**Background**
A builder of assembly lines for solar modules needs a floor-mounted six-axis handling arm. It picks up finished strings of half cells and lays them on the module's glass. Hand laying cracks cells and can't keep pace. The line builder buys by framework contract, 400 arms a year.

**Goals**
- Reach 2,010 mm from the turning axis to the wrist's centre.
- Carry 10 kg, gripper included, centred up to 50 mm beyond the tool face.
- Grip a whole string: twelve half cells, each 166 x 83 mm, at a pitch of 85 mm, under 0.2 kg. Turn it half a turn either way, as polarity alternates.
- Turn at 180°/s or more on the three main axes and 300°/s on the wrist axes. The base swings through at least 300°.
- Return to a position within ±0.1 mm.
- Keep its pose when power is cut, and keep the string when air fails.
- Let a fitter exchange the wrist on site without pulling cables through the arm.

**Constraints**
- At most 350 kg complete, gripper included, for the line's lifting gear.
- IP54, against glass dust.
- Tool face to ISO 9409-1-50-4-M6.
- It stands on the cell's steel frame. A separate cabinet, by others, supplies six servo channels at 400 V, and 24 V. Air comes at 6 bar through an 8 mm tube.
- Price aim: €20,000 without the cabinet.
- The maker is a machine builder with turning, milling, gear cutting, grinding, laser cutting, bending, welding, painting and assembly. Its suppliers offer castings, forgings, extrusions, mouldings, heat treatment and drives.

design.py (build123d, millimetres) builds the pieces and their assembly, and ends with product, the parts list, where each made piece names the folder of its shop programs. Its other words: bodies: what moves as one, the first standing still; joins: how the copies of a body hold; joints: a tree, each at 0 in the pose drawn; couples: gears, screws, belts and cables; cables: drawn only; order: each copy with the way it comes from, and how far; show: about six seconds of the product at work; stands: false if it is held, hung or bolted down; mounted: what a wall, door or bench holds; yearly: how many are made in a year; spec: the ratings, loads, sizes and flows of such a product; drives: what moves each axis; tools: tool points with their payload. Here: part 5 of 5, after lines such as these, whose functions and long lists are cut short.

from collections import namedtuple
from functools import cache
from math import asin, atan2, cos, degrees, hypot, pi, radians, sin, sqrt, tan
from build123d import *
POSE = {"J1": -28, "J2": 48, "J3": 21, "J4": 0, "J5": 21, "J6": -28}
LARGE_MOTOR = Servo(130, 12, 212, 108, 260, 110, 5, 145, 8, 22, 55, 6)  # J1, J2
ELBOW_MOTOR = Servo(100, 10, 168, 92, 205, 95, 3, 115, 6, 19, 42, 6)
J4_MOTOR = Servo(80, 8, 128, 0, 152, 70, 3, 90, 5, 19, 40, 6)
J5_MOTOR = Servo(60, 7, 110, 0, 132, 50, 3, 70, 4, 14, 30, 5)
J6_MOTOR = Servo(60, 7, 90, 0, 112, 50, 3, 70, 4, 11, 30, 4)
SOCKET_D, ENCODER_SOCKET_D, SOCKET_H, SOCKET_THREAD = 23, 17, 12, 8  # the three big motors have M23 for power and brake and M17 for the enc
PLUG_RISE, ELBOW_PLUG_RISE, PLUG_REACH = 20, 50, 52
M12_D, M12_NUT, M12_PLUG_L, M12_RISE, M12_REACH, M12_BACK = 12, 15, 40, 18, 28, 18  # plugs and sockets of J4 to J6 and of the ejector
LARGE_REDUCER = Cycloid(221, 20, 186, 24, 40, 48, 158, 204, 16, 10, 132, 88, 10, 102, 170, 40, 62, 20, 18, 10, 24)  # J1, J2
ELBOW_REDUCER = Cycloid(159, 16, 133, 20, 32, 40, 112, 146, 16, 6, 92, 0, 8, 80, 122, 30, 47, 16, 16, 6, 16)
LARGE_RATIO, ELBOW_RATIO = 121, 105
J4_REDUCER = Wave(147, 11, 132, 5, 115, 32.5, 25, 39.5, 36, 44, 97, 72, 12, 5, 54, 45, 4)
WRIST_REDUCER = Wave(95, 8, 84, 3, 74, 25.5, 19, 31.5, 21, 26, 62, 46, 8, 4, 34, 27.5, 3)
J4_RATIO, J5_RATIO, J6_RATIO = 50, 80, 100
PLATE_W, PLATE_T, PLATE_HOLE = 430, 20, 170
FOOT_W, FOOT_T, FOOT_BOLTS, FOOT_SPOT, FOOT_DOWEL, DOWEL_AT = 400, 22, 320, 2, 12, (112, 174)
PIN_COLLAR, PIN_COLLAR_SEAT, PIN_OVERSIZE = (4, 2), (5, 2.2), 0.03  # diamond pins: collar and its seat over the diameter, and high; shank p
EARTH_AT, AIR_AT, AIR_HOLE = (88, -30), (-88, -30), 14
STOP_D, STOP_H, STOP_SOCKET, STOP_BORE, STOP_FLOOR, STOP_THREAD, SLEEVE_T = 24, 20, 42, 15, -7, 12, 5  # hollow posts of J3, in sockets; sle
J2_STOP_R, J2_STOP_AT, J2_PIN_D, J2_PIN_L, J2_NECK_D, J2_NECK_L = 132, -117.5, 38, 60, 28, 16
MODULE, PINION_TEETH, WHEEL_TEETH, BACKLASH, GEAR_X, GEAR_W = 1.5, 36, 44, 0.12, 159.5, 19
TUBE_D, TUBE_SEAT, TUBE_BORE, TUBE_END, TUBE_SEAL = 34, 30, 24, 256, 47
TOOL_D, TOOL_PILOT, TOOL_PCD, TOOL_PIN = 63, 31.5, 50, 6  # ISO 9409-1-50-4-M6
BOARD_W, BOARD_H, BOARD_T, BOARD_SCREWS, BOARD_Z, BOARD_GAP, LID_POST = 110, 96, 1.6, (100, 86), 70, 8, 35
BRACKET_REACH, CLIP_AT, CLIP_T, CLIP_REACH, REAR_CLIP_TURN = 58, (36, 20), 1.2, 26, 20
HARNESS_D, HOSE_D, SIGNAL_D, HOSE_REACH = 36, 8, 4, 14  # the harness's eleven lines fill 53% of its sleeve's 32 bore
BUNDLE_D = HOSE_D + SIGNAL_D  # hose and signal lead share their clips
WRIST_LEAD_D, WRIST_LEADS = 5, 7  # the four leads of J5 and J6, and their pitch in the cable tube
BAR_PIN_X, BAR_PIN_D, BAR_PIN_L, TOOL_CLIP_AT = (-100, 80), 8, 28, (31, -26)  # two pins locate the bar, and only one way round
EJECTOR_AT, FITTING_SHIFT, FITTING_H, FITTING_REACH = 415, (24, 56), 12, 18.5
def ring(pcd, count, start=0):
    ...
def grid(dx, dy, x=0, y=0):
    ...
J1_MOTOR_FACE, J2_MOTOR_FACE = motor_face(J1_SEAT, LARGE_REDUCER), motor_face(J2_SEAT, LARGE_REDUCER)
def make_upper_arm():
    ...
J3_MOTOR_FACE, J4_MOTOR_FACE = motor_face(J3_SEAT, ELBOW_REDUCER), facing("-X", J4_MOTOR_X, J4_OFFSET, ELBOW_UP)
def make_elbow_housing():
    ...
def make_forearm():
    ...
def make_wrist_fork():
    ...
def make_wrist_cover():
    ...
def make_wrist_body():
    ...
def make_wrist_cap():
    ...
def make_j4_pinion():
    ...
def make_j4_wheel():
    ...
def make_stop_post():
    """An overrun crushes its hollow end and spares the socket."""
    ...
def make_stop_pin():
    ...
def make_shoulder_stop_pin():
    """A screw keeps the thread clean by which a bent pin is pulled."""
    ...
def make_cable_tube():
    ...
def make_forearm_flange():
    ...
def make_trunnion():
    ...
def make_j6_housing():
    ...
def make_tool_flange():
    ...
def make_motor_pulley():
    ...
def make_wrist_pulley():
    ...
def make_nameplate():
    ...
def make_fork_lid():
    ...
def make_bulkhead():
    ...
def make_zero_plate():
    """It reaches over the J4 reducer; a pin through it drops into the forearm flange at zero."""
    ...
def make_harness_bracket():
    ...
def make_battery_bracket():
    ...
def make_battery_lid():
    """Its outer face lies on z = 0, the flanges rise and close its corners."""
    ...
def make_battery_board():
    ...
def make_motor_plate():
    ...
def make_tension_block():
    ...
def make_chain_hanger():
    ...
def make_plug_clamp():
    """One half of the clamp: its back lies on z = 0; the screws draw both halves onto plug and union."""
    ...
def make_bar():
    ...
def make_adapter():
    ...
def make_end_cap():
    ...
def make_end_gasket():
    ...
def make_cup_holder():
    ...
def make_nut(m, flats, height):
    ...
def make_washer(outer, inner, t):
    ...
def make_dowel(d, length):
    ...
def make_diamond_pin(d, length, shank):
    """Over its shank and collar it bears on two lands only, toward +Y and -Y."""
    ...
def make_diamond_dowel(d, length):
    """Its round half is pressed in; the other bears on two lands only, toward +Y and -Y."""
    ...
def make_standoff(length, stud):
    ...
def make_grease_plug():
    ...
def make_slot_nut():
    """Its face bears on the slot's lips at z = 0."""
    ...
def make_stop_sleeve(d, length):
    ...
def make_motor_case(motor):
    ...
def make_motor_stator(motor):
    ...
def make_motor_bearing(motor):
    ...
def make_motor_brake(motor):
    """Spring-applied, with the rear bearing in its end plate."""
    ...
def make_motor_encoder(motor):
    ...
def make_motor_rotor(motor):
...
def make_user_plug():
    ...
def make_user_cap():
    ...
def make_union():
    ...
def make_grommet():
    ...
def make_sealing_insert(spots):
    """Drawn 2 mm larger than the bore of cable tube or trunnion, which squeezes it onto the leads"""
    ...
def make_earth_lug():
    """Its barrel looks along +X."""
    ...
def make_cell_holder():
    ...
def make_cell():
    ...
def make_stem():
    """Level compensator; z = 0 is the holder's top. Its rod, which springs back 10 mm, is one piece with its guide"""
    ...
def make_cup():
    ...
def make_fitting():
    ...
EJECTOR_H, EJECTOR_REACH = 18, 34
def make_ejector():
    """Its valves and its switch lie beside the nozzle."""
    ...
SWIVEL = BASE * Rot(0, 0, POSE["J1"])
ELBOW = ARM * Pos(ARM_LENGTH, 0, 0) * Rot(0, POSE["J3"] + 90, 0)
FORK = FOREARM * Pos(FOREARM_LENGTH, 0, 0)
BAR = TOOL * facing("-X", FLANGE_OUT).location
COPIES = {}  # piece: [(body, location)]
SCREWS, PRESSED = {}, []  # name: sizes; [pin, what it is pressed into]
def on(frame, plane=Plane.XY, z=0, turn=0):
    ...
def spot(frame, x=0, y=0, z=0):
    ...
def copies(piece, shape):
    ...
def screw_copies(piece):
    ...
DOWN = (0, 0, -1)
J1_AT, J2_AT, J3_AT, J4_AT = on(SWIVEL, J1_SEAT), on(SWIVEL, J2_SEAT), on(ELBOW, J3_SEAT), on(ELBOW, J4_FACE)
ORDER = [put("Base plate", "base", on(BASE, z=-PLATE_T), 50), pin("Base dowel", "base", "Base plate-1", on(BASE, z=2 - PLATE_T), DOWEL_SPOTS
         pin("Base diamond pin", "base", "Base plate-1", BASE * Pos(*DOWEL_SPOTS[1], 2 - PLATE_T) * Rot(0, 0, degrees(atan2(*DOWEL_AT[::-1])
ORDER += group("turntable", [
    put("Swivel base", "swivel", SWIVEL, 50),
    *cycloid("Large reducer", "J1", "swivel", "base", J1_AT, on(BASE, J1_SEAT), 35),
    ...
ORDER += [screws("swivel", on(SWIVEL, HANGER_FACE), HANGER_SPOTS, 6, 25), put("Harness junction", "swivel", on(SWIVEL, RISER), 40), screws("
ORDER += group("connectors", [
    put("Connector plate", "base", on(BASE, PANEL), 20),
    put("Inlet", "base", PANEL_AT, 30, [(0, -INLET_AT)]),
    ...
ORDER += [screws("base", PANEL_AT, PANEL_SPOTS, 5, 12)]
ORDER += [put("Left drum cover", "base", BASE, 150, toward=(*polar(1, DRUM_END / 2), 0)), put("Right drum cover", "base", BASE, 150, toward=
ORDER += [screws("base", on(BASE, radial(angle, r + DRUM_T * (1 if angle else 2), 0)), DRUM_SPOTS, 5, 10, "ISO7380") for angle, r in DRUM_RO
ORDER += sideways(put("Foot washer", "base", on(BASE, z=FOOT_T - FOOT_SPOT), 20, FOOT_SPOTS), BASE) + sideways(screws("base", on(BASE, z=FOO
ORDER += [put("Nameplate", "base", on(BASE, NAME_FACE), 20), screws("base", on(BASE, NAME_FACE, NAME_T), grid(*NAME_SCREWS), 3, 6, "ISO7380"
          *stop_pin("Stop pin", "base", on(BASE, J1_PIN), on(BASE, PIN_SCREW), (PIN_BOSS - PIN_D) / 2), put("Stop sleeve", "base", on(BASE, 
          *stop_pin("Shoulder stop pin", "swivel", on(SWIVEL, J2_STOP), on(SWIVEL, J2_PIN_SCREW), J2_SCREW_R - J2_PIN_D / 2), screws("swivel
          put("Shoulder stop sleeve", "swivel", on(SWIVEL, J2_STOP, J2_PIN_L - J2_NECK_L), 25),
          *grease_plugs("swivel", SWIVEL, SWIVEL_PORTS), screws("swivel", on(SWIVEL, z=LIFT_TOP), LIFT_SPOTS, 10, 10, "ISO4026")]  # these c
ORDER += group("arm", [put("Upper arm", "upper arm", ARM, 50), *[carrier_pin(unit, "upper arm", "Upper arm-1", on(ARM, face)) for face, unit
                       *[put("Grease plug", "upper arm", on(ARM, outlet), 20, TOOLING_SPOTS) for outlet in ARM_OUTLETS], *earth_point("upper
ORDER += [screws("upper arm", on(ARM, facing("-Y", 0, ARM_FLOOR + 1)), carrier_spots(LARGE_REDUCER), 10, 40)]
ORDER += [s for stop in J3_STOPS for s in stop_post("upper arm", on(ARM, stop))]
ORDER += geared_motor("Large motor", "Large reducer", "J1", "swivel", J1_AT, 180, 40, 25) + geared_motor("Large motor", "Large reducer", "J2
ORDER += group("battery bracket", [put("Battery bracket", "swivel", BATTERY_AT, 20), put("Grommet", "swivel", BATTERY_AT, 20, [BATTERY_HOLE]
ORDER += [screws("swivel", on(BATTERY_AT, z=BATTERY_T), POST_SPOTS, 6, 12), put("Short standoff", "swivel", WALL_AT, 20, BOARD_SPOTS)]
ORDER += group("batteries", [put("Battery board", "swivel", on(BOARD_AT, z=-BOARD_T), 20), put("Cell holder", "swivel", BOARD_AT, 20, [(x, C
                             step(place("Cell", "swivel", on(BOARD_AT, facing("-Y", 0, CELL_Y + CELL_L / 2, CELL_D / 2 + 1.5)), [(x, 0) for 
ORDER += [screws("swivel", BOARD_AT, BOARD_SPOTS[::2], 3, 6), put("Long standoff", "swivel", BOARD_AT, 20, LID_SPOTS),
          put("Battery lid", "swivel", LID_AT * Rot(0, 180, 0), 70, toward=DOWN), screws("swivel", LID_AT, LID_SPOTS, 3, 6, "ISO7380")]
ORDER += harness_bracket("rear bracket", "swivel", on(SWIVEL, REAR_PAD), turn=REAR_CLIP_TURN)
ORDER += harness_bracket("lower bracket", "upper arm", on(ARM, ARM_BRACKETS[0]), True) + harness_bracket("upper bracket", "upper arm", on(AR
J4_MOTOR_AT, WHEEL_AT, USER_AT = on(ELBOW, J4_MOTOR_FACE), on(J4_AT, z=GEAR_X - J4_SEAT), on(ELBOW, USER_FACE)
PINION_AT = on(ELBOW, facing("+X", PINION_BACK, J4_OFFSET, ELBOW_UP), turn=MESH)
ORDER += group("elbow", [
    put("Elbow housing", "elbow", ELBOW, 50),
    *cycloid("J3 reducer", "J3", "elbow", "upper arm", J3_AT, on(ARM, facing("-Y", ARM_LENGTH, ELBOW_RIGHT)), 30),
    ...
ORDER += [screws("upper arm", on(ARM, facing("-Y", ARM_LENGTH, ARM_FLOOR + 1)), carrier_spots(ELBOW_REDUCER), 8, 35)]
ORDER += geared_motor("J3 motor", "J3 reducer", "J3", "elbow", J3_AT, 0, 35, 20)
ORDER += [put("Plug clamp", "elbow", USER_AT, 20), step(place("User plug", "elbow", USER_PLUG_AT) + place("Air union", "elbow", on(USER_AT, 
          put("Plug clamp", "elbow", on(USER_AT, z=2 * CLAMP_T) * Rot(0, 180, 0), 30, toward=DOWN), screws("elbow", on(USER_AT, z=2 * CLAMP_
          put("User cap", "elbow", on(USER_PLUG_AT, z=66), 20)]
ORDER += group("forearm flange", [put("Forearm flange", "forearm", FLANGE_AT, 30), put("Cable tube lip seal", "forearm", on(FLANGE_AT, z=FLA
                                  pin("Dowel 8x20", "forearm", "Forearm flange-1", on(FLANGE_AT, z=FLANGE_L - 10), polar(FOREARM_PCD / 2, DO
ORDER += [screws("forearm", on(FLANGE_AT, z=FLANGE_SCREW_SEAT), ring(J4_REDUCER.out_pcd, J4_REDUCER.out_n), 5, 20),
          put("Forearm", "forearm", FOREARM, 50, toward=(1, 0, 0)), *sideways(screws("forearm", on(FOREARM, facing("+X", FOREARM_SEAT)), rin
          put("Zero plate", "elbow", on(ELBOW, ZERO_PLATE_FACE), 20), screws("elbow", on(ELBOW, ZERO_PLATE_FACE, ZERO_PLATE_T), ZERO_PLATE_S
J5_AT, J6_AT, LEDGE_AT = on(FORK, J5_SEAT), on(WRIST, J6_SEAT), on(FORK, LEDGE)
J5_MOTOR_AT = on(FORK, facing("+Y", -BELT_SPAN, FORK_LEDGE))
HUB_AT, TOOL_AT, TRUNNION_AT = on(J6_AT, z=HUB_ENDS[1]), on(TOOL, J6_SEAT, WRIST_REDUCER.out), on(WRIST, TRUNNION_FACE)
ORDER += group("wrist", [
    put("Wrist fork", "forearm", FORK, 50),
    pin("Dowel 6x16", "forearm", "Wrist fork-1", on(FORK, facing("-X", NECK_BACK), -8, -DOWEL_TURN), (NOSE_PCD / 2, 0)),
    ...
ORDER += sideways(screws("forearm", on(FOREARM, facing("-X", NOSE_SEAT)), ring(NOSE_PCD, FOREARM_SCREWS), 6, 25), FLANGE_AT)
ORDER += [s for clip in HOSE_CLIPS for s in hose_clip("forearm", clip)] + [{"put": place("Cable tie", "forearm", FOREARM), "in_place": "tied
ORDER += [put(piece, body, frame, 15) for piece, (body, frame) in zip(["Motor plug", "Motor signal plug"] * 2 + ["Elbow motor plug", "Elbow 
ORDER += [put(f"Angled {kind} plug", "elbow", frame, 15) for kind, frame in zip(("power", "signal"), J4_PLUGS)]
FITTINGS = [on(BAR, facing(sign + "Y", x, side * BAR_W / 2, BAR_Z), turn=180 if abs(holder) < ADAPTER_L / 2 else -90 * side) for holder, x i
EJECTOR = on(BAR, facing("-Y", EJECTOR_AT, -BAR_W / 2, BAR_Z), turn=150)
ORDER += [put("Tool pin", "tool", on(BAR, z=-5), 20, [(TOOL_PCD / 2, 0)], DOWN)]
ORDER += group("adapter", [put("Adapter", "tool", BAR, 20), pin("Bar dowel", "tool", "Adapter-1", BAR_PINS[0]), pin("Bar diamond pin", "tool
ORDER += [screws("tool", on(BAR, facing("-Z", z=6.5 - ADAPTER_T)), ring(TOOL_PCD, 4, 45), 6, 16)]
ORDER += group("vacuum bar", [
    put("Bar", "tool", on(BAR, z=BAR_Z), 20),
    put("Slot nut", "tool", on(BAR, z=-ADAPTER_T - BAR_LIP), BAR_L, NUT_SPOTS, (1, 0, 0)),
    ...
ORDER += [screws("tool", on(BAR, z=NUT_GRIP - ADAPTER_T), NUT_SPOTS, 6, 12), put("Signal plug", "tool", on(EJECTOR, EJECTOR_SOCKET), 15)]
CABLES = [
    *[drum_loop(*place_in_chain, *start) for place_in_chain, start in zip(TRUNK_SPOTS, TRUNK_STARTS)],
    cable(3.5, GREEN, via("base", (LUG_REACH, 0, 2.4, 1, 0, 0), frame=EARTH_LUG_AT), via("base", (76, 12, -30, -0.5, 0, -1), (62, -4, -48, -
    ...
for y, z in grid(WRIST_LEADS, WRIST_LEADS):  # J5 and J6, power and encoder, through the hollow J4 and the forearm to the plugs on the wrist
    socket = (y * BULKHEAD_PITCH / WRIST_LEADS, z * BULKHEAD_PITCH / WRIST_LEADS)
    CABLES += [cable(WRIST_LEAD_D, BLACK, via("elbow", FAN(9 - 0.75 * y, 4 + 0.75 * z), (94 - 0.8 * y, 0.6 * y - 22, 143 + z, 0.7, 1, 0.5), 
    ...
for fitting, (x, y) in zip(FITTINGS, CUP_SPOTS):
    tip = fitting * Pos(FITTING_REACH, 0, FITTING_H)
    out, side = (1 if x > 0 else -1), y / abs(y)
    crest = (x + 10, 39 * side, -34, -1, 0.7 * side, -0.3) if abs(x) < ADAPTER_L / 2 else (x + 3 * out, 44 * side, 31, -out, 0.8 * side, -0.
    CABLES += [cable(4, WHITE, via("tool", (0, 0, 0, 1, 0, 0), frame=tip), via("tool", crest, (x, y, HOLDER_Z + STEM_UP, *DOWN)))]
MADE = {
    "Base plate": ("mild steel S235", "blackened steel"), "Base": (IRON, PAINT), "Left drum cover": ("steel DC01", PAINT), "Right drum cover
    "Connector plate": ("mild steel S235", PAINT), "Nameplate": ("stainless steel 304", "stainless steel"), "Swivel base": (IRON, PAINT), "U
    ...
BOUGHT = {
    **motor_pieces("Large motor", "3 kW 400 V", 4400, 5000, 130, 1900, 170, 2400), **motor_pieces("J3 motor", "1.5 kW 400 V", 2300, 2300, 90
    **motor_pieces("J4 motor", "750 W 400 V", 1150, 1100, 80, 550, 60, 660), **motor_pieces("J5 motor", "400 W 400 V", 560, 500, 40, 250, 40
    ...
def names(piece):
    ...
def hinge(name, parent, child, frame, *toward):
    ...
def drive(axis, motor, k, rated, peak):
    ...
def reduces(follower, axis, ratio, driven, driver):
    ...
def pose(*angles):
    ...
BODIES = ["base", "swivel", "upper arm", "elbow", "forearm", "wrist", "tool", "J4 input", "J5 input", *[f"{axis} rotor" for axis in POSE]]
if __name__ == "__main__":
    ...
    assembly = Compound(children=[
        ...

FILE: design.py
        *copies("Nameplate", make_nameplate()),  # Nameplate
        *copies("Stop post", make_stop_post()),  # Stop post
        *copies("Upper arm", make_upper_arm()),  # Upper arm
        *copies("Battery bracket", make_battery_bracket()),  # Battery bracket
        *copies("Battery board", make_battery_board()),  # Battery board
        *copies("Battery lid", make_battery_lid()),  # Battery lid
        *copies("Harness bracket", make_harness_bracket()),  # Harness bracket
        *copies("Elbow housing", make_elbow_housing()),  # Elbow housing
        *copies("Cable tube", make_cable_tube()),  # Cable tube
        *copies("J4 wheel", make_j4_wheel()),  # J4 wheel
        *copies("J4 pinion", make_j4_pinion()),  # J4 pinion
        *copies("Plug clamp", make_plug_clamp()),  # Plug clamp
        *copies("Forearm flange", make_forearm_flange()),  # Forearm flange
        *copies("Forearm", make_forearm()),  # Forearm
        *copies("Wrist fork", make_wrist_fork()),  # Wrist fork
        *copies("Wrist body", make_wrist_body()),  # Wrist body
        *copies("Wrist cap", make_wrist_cap()),  # Wrist cap
        *copies("Wrist pulley", make_wrist_pulley()),  # Wrist pulley
        *copies("Trunnion", make_trunnion()),  # Trunnion
        *copies("J6 housing", make_j6_housing()),  # J6 housing
        *copies("Stop pin", make_stop_pin()),  # Stop pin
        *copies("Shoulder stop pin", make_shoulder_stop_pin()),  # Shoulder stop pin
        *copies("Chain hanger", make_chain_hanger()),  # Chain hanger
        *copies("Zero plate", make_zero_plate()),  # Zero plate
        *copies("Bulkhead", make_bulkhead()),  # Bulkhead
        *copies("Fork lid", make_fork_lid()),  # Fork lid
        *copies("Tool flange", make_tool_flange()),  # Tool flange
        *copies("Motor plate", make_motor_plate()),  # Motor plate
        *copies("Motor pulley", make_motor_pulley()),  # Motor pulley
        *copies("Tension block", make_tension_block()),  # Tension block
        *copies("Wrist cover", make_wrist_cover()),  # Wrist cover
        *copies("Adapter", make_adapter()),  # Adapter
        *copies("Bar", make_bar()),  # Bar
        *copies("End gasket", make_end_gasket()),  # End gasket
        *copies("End cap", make_end_cap()),  # End cap
        *copies("Cup holder", make_cup_holder()),  # Cup holder
        *copies("Base dowel", make_dowel(FOOT_DOWEL, 40)),  # Base dowel
        *copies("Base diamond pin", make_diamond_pin(FOOT_DOWEL, 40, PLATE_T - 2)),  # Base diamond pin
        *copies("Dowel 4x12", make_dowel(4, 12)),  # Dowel 4x12
        *copies("Dowel 6x16", make_diamond_dowel(6, 16)),  # Dowel 6x16
        *copies("Dowel 8x20", make_dowel(8, 20)),  # Dowel 8x20
        *copies("Dowel 10x24", make_diamond_dowel(10, 24)),  # Dowel 10x24
        *copies("Bar dowel", make_dowel(BAR_PIN_D, BAR_PIN_L)),  # Bar dowel
        *copies("Bar diamond pin", make_diamond_pin(BAR_PIN_D, BAR_PIN_L, BAR_PIN_L / 2 - PIN_COLLAR_SEAT[1])),  # Bar diamond pin
        *copies("Deck seal", make_deck_seal()),  # Deck seal
        *copies("Battery lid seal", make_lid_seal()),  # Battery lid seal
        *copies("Energy chain fixed run", make_chain(False)),  # Energy chain fixed run
        *copies("Energy chain moving run", make_chain(True)),  # Energy chain moving run
        *copies("Energy chain fixed end", make_chain_end(False)),  # Energy chain fixed end
        *copies("Energy chain moving end", make_chain_end(True)),  # Energy chain moving end
        *copies("Large reducer case", make_reducer_case(LARGE_REDUCER)),  # Large reducer case
        *copies("Large reducer carrier", make_reducer_carrier(LARGE_REDUCER)),  # Large reducer carrier
        *copies("Large reducer crank", make_reducer_crank(LARGE_REDUCER)),  # Large reducer crank
        *copies("Large reducer disc", make_reducer_disc(LARGE_REDUCER)),  # Large reducer disc
        *copies("Large reducer bearing", make_reducer_bearing(LARGE_REDUCER)),  # Large reducer bearing
        *copies("Large reducer lip seal", make_lip_seal(LARGE_REDUCER.hub, LARGE_REDUCER.seal)),  # Large reducer lip seal
        *copies("Large reducer O-ring", make_o_ring(LARGE_REDUCER)),  # Large reducer O-ring
        *copies("Foot washer", make_washer(30, 17, 3)),  # Foot washer
        *copies("Inlet", make_inlet(10)),  # Inlet
        *copies("Signal inlet", make_inlet(2)),  # Signal inlet
        *copies("Air inlet", make_air_inlet()),  # Air inlet
        *copies("Air inlet nut", make_nut(AIR_HOLE, 17, 4)),  # Air inlet nut
        *copies("Earth washer", make_washer(16, 8.4, 1.6)),  # Earth washer
        *copies("Earth spring washer", make_washer(14.8, 8.1, 2)),  # Earth spring washer
        *copies("Earth lug", make_earth_lug()),  # Earth lug
        *copies("Earth nut", make_nut(8, 13, 6.8)),  # Earth nut
        *copies("Stop sleeve", make_stop_sleeve(STOP_D, STOP_H)),  # Stop sleeve
        *copies("Shoulder stop sleeve", make_stop_sleeve(J2_NECK_D, J2_NECK_L)),  # Shoulder stop sleeve
        *copies("Grease plug", make_grease_plug()),  # Grease plug
        *copies("Large motor case", make_motor_case(LARGE_MOTOR)),  # Large motor case
        *copies("Large motor stator", make_motor_stator(LARGE_MOTOR)),  # Large motor stator
        *copies("Large motor bearing", make_motor_bearing(LARGE_MOTOR)),  # Large motor bearing
        *copies("Large motor brake", make_motor_brake(LARGE_MOTOR)),  # Large motor brake
        *copies("Large motor encoder", make_motor_encoder(LARGE_MOTOR)),  # Large motor encoder
        *copies("Large motor rotor", make_motor_rotor(LARGE_MOTOR)),  # Large motor rotor
        *copies("Large reducer input gear", make_input_gear(LARGE_REDUCER, LARGE_MOTOR)),  # Large reducer input gear
        *copies("Grommet", make_grommet()),  # Grommet
        *copies("Short standoff", make_standoff(BOARD_GAP, 4)),  # Short standoff
        *copies("Cell holder", make_cell_holder()),  # Cell holder
        *copies("Cell", make_cell()),  # Cell
        *copies("Long standoff", make_standoff(LID_POST, 6)),  # Long standoff
        *copies("Harness junction", make_breakout()),  # Harness junction
        *copies("Harness clip", make_clip(HARNESS_D, CLIP_REACH, 15, 6)),  # Harness clip
        *copies("Clip nut", make_nut(6, 10, 5.2)),  # Clip nut
        *copies("J3 reducer case", make_reducer_case(ELBOW_REDUCER)),  # J3 reducer case
        *copies("J3 reducer carrier", make_reducer_carrier(ELBOW_REDUCER)),  # J3 reducer carrier
        *copies("J3 reducer crank", make_reducer_crank(ELBOW_REDUCER)),  # J3 reducer crank
        *copies("J3 reducer disc", make_reducer_disc(ELBOW_REDUCER)),  # J3 reducer disc
        *copies("J3 reducer bearing", make_reducer_bearing(ELBOW_REDUCER)),  # J3 reducer bearing

        *copies("J3 reducer lip seal", make_lip_seal(ELBOW_REDUCER.hub, ELBOW_REDUCER.seal)),  # J3 reducer lip seal
        *copies("J3 reducer O-ring", make_o_ring(ELBOW_REDUCER)),  # J3 reducer O-ring
        *copies("Sealing insert", make_sealing_insert(grid(WRIST_LEADS, WRIST_LEADS))),  # Sealing insert
        *copies("Trunnion insert", make_sealing_insert(ring(WRIST_LEADS, 2, 90))),  # Trunnion insert
        *copies("J4 reducer case", make_wave_case(J4_REDUCER)),  # J4 reducer case
        *copies("J4 reducer output", make_wave_output(J4_REDUCER, 0)),  # J4 reducer output
        *copies("J4 reducer input", make_wave_input(J4_REDUCER)),  # J4 reducer input
        *copies("J4 reducer O-ring", make_o_ring(J4_REDUCER)),  # J4 reducer O-ring
        *copies("J4 motor case", make_motor_case(J4_MOTOR)),  # J4 motor case
        *copies("J4 motor stator", make_motor_stator(J4_MOTOR)),  # J4 motor stator
        *copies("J4 motor bearing", make_motor_bearing(J4_MOTOR)),  # J4 motor bearing
        *copies("J4 motor brake", make_motor_brake(J4_MOTOR)),  # J4 motor brake
        *copies("J4 motor encoder", make_motor_encoder(J4_MOTOR)),  # J4 motor encoder
        *copies("J4 motor rotor", make_motor_rotor(J4_MOTOR)),  # J4 motor rotor
        *copies("J3 motor case", make_motor_case(ELBOW_MOTOR)),  # J3 motor case
        *copies("J3 motor stator", make_motor_stator(ELBOW_MOTOR)),  # J3 motor stator
        *copies("J3 motor bearing", make_motor_bearing(ELBOW_MOTOR)),  # J3 motor bearing
        *copies("J3 motor brake", make_motor_brake(ELBOW_MOTOR)),  # J3 motor brake
        *copies("J3 motor encoder", make_motor_encoder(ELBOW_MOTOR)),  # J3 motor encoder
        *copies("J3 motor rotor", make_motor_rotor(ELBOW_MOTOR)),  # J3 motor rotor
        *copies("J3 reducer input gear", make_input_gear(ELBOW_REDUCER, ELBOW_MOTOR)),  # J3 reducer input gear
        *copies("User plug", make_user_plug()),  # User plug
        *copies("Air union", make_union()),  # Air union
        *copies("User cap", make_user_cap()),  # User cap
        *copies("Cable tube lip seal", make_lip_seal(TUBE_SEAT, TUBE_SEAL)),  # Cable tube lip seal
        *copies("J5 reducer case", make_wave_case(WRIST_REDUCER)),  # J5 reducer case
        *copies("J5 reducer output", make_wave_output(WRIST_REDUCER, 22.5)),  # J5 reducer output
        *copies("J5 reducer input", make_wave_input(WRIST_REDUCER)),  # J5 reducer input
        *copies("Support bearing outer ring", make_bearing_ring(True)),  # Support bearing outer ring
        *copies("Support bearing inner ring", make_bearing_ring(False)),  # Support bearing inner ring
        *copies("J6 motor case", make_motor_case(J6_MOTOR)),  # J6 motor case
        *copies("J6 motor stator", make_motor_stator(J6_MOTOR)),  # J6 motor stator
        *copies("J6 motor bearing", make_motor_bearing(J6_MOTOR)),  # J6 motor bearing
        *copies("J6 motor brake", make_motor_brake(J6_MOTOR)),  # J6 motor brake
        *copies("J6 motor encoder", make_motor_encoder(J6_MOTOR)),  # J6 motor encoder
        *copies("J6 motor rotor", make_motor_rotor(J6_MOTOR)),  # J6 motor rotor
        *copies("J6 reducer case", make_wave_case(WRIST_REDUCER, False)),  # J6 reducer case
        *copies("J6 reducer output", make_wave_output(WRIST_REDUCER, 22.5)),  # J6 reducer output
        *copies("J6 reducer input", make_wave_generator()),  # J6 reducer input
        *copies("J6 reducer coupling", make_oldham_ring()),  # J6 reducer coupling
        *copies("J6 reducer hub", make_wave_hub()),  # J6 reducer hub
        *copies("Shaft end washer", make_washer(16, 4.3, 2)),  # Shaft end washer
        *copies("J5 motor case", make_motor_case(J5_MOTOR)),  # J5 motor case
        *copies("J5 motor stator", make_motor_stator(J5_MOTOR)),  # J5 motor stator
        *copies("J5 motor bearing", make_motor_bearing(J5_MOTOR)),  # J5 motor bearing
        *copies("J5 motor brake", make_motor_brake(J5_MOTOR)),  # J5 motor brake
        *copies("J5 motor encoder", make_motor_encoder(J5_MOTOR)),  # J5 motor encoder
        *copies("J5 motor rotor", make_motor_rotor(J5_MOTOR)),  # J5 motor rotor
        *copies("Belt", make_belt()),  # Belt
        *copies("Lock nut", make_nut(4, 7, 3.2)),  # Lock nut
        *copies("Hose clip", make_clip(BUNDLE_D, HOSE_REACH)),  # Hose clip
        *copies("Lead clip", make_clip(2 * WRIST_LEAD_D, HOSE_REACH)),  # Lead clip
        *copies("Cable tie", make_cable_tie()),  # Cable tie
        *copies("Power socket", make_panel_socket()),  # Power socket
        *copies("Signal socket", make_panel_socket()),  # Signal socket
        *copies("Socket nut", make_nut(M12_D, 15, 3)),  # Socket nut
        *copies("Power plug", make_small_plug()),  # Power plug
        *copies("Signal plug", make_small_plug()),  # Signal plug
        *copies("Angled power plug", make_small_angled_plug()),  # Angled power plug
        *copies("Angled signal plug", make_small_angled_plug()),  # Angled signal plug
        *copies("Motor plug", make_motor_plug(SOCKET_D, PLUG_RISE)),  # Motor plug
        *copies("Motor signal plug", make_motor_plug(ENCODER_SOCKET_D, PLUG_RISE)),  # Motor signal plug
        *copies("Elbow motor plug", make_motor_plug(SOCKET_D, ELBOW_PLUG_RISE)),  # Elbow motor plug
        *copies("Elbow motor signal plug", make_motor_plug(ENCODER_SOCKET_D, ELBOW_PLUG_RISE)),  # Elbow motor signal plug
        *copies("Tool pin", make_dowel(TOOL_PIN, 16)),  # Tool pin
        *copies("Slot nut", make_slot_nut()),  # Slot nut
        *copies("Fitting", make_fitting()),  # Fitting
        *copies("Ejector", make_ejector()),  # Ejector
        *copies("Sprung stem", make_stem()),  # Sprung stem
        *copies("Stem nut", make_nut(8, 13, 4)),  # Stem nut
        *copies("Suction cup", make_cup()),  # Suction cup
        *screw_copies("Hexagon bolt M4x30"),  # Hexagon bolt M4x30
        *screw_copies("Hexagon bolt M8x16"),  # Hexagon bolt M8x16
        *screw_copies("Set screw M4x8"),  # Set screw M4x8
        *screw_copies("Set screw M5x8"),  # Set screw M5x8
        *screw_copies("Set screw M6x20"),  # Set screw M6x20
        *screw_copies("Set screw M10x10"),  # Set screw M10x10
        *screw_copies("Cap screw M3x6"),  # Cap screw M3x6
        *screw_copies("Cap screw M3x8"),  # Cap screw M3x8
        *screw_copies("Cap screw M3x14"),  # Cap screw M3x14
        *screw_copies("Cap screw M4x8"),  # Cap screw M4x8
        *screw_copies("Cap screw M4x12"),  # Cap screw M4x12
        *screw_copies("Cap screw M4x16"),  # Cap screw M4x16
        *screw_copies("Cap screw M4x20"),  # Cap screw M4x20
        *screw_copies("Cap screw M4x30"),  # Cap screw M4x30
        *screw_copies("Cap screw M4x35"),  # Cap screw M4x35
        *screw_copies("Cap screw M5x8"),  # Cap screw M5x8
        *screw_copies("Cap screw M5x10"),  # Cap screw M5x10
        *screw_copies("Cap screw M5x12"),  # Cap screw M5x12
        *screw_copies("Cap screw M5x16"),  # Cap screw M5x16
        *screw_copies("Cap screw M5x20"),  # Cap screw M5x20
        *screw_copies("Cap screw M5x35"),  # Cap screw M5x35
        *screw_copies("Cap screw M5x40"),  # Cap screw M5x40
        *screw_copies("Cap screw M6x12"),  # Cap screw M6x12
        *screw_copies("Cap screw M6x16"),  # Cap screw M6x16
        *screw_copies("Cap screw M6x20"),  # Cap screw M6x20
        *screw_copies("Cap screw M6x25"),  # Cap screw M6x25
        *screw_copies("Cap screw M6x30"),  # Cap screw M6x30
        *screw_copies("Cap screw M6x40"),  # Cap screw M6x40
        *screw_copies("Cap screw M6x45"),  # Cap screw M6x45
        *screw_copies("Cap screw M8x16"),  # Cap screw M8x16
        *screw_copies("Cap screw M8x20"),  # Cap screw M8x20
        *screw_copies("Cap screw M8x25"),  # Cap screw M8x25
        *screw_copies("Cap screw M8x35"),  # Cap screw M8x35
        *screw_copies("Cap screw M10x35"),  # Cap screw M10x35
        *screw_copies("Cap screw M10x40"),  # Cap screw M10x40
        *screw_copies("Cap screw M16x40"),  # Cap screw M16x40
        *screw_copies("Button screw M3x6"),  # Button screw M3x6
        *screw_copies("Button screw M3x8"),  # Button screw M3x8
        *screw_copies("Button screw M5x10"),  # Button screw M5x10
        *screw_copies("Button screw M6x12"),  # Button screw M6x12
    ])

product = {
    "name": "Six-axis lay-up robot, 10 kg, 2010 mm",
    "yearly": 400,
    "pieces": {**{name: {"folder": name.lower().replace(" ", "_"), "material": material, "finish": finish} for name, (material, finish) in MADE.items()}, **BOUGHT},
    "bodies": {body: [name for piece in COPIES for name, (owner, _) in zip(names(piece), COPIES[piece]) if owner == body] for body in BODIES},
    "joins": [
        *[[*pair, "press"] for pair in PRESSED],
        *[[seal, "Swivel base-1", "press"] for seal in names("Large reducer lip seal")],
        ["J3 reducer lip seal-1", "Elbow housing-1", "press"],
        ["Cable tube lip seal-1", "Forearm flange-1", "press"],
        ["Cable tube-1", "Elbow housing-1", "press"],  # with retaining compound, which also seals the seat
        ["Sealing insert-1", "Cable tube-1", "press"],
        ["Trunnion insert-1", "Trunnion-1", "press"],
        ["Deck seal-1", "Swivel base-1", "press"],  # stretched onto its seat
        ["Battery lid seal-1", "Battery bracket-1", "glue"],
        ["Cable tie-1", "Forearm-1", "tie"],
        ["Support bearing inner ring-1", "Trunnion-1", "press"],
        *[[rubber, post, "press"] for rubber, post in zip(names("Stop sleeve"), names("Stop pin") + names("Stop post"))],
        ["Shoulder stop sleeve-1", "Shoulder stop pin-1", "press"],
        ["Tool pin-1", "Tool flange-1", "press"],
        *[[holder, "Battery board-1", "solder"] for holder in names("Cell holder")],
        *[[cell, holder, "snap"] for cell, holder in zip(names("Cell"), names("Cell holder"))],
    ],
    "joints": [  # the controller keeps the ranges; the stops of J1 to J3 stand about 1 degree beyond them
        hinge("J1", "base", "swivel", J1_AT, *DOWN),
        hinge("J2", "swivel", "upper arm", J2_AT, *DOWN),
        hinge("J3", "upper arm", "elbow", J3_AT, *DOWN),
        hinge("J4", "elbow", "forearm", J4_AT),
        hinge("J5", "forearm", "wrist", FORK, 0, 1, 0),
        hinge("J6", "wrist", "tool", J6_AT),
        hinge("J1 rotor", "swivel", "J1 rotor", on(SWIVEL, J1_MOTOR_FACE)),
        hinge("J2 rotor", "swivel", "J2 rotor", on(SWIVEL, J2_MOTOR_FACE)),
        hinge("J3 rotor", "elbow", "J3 rotor", on(ELBOW, J3_MOTOR_FACE)),
        hinge("J4 input", "elbow", "J4 input", WHEEL_AT),
        hinge("J4 rotor", "elbow", "J4 rotor", PINION_AT),
        hinge("J5 input", "forearm", "J5 input", J5_AT),
        hinge("J5 rotor", "forearm", "J5 rotor", J5_MOTOR_AT),
        hinge("J6 rotor", "wrist", "J6 rotor", HUB_AT),
    ],
    "couples": [
        reduces("J1 rotor", "J1", -LARGE_RATIO, "Large reducer input gear-1", "Large reducer crank-1"),
        reduces("J2 rotor", "J2", LARGE_RATIO, "Large reducer input gear-2", "Large reducer crank-4"),
        reduces("J3 rotor", "J3", -ELBOW_RATIO, "J3 reducer input gear-1", "J3 reducer crank-1"),
        reduces("J4 input", "J4", -J4_RATIO, "J4 reducer input-1", "J4 reducer output-1"),
        {"follows": "J4 rotor", "drive": "J4 input", "ratio": -WHEEL_TEETH / PINION_TEETH, "between": ["J4 pinion-1", "J4 wheel-1"]},
        reduces("J5 input", "J5", -J5_RATIO, "J5 reducer input-1", "J5 reducer output-1"),
        {"follows": "J5 rotor", "drive": "J5 input", "between": ["Motor pulley-1", "Wrist pulley-1"], "belt": "Belt-1"},
        reduces("J6 rotor", "J6", -J6_RATIO, "J6 reducer input-1", "J6 reducer output-1"),
    ],
    "drives": [  # the controller limits acceleration to what the reducers' bearings allow, at J4 a tilting moment of 580 N m
        drive("J1", "Large motor", 1, 980, 2500),
        drive("J2", "Large motor", 2, 980, 2500),
        drive("J3", "J3 motor", 1, 412, 1029),
        drive("J4", "J4 motor", 1, 76, 216),
        drive("J5", "J5 motor", 1, 34, 74),
        drive("J6", "J6 motor", 1, 40, 82),
    ],
    "tools": [{"on": "Tool flange-1", "at": spot(BAR), "payload_kg": 10}],
    # Supply, all from the controller's cabinet, where each rail has its breaker or fuse, through the two inlets:
    #   motor power  3 x 400 V from six servo drives, to the lower inlet, which has pins; four cables: J1, J2 5.5 A (14 A peak) and J3 3 A (7.5 A peak)
    #                on 1.5 mm2; J4 1.5 A, J5 0.9 A, J6 0.5 A (three times that at peak) on 0.5 mm2
    #   earth        2.5 mm2 from the lower inlet to M8 points on connector plate, base and upper arm, and in each power lead to its motor and so to the link that carries it
    #   brakes       24 V, 3.5 A in all, one output of each drive, in each motor's power lead; they close when it drops
    #   encoders     5 V, 1.2 A in all, one serial input of each drive, to the upper inlet, which has sockets and is coded; two cables;
    #                3.6 V from the battery board, fused at 100 mA, keeps their turn counts
    #   user line    24 V, 2 A, upper inlet to the capped coupling on the elbow; five cores branch off at the harness's end, for the ejector's two valves and its vacuum switch
    #   air          6 bar through the air inlet to the ejector, whose suction valve is open without current; its non-return valve holds the vacuum if the air fails,
    #                the switch reports a grip before the arm lifts, and a pulse of the blow-off valve lets the string go
    # The junction on the swivel base branches to J1, J2 and the battery board; the grey harness carries J3 to J6, user line and air.
    # The arm works in a fenced cell: stop buttons and gate switches, in two channels, open the cabinet's contactors and take the power from all drives and brakes.
    "cables": CABLES,
    "order": ORDER,
    "show": [
        {"move": pose(-28, 25, 21, 0, 44, -28), "seconds": 0.8},
        {"move": pose(110, 10, -10, 20, 80, 110), "seconds": 1.5},
        {"move": pose(145, 42, 24, 0, 24, 145), "seconds": 1},
        {"move": pose(60, 5, -5, -25, 85, -120), "seconds": 1.4},
        {"move": pose(*POSE.values()), "seconds": 1.4},
    ],
    "stands": False,
    "mounted": ["Base plate-1"],  # welded to the cell's frame, which is left out
    "spec": {"grams": 305000, "ip": 54,  # 275 kg of robot, 25 kg of base plate, 5 kg of vacuum bar
             "flows": [{"of": "air", "bar": 0.85, "in": spot(FITTINGS[0], FITTING_REACH - 2, 0, FITTING_H), "out": spot(EJECTOR, -30, 0, EJECTOR_H), "bore": 2}]},
}
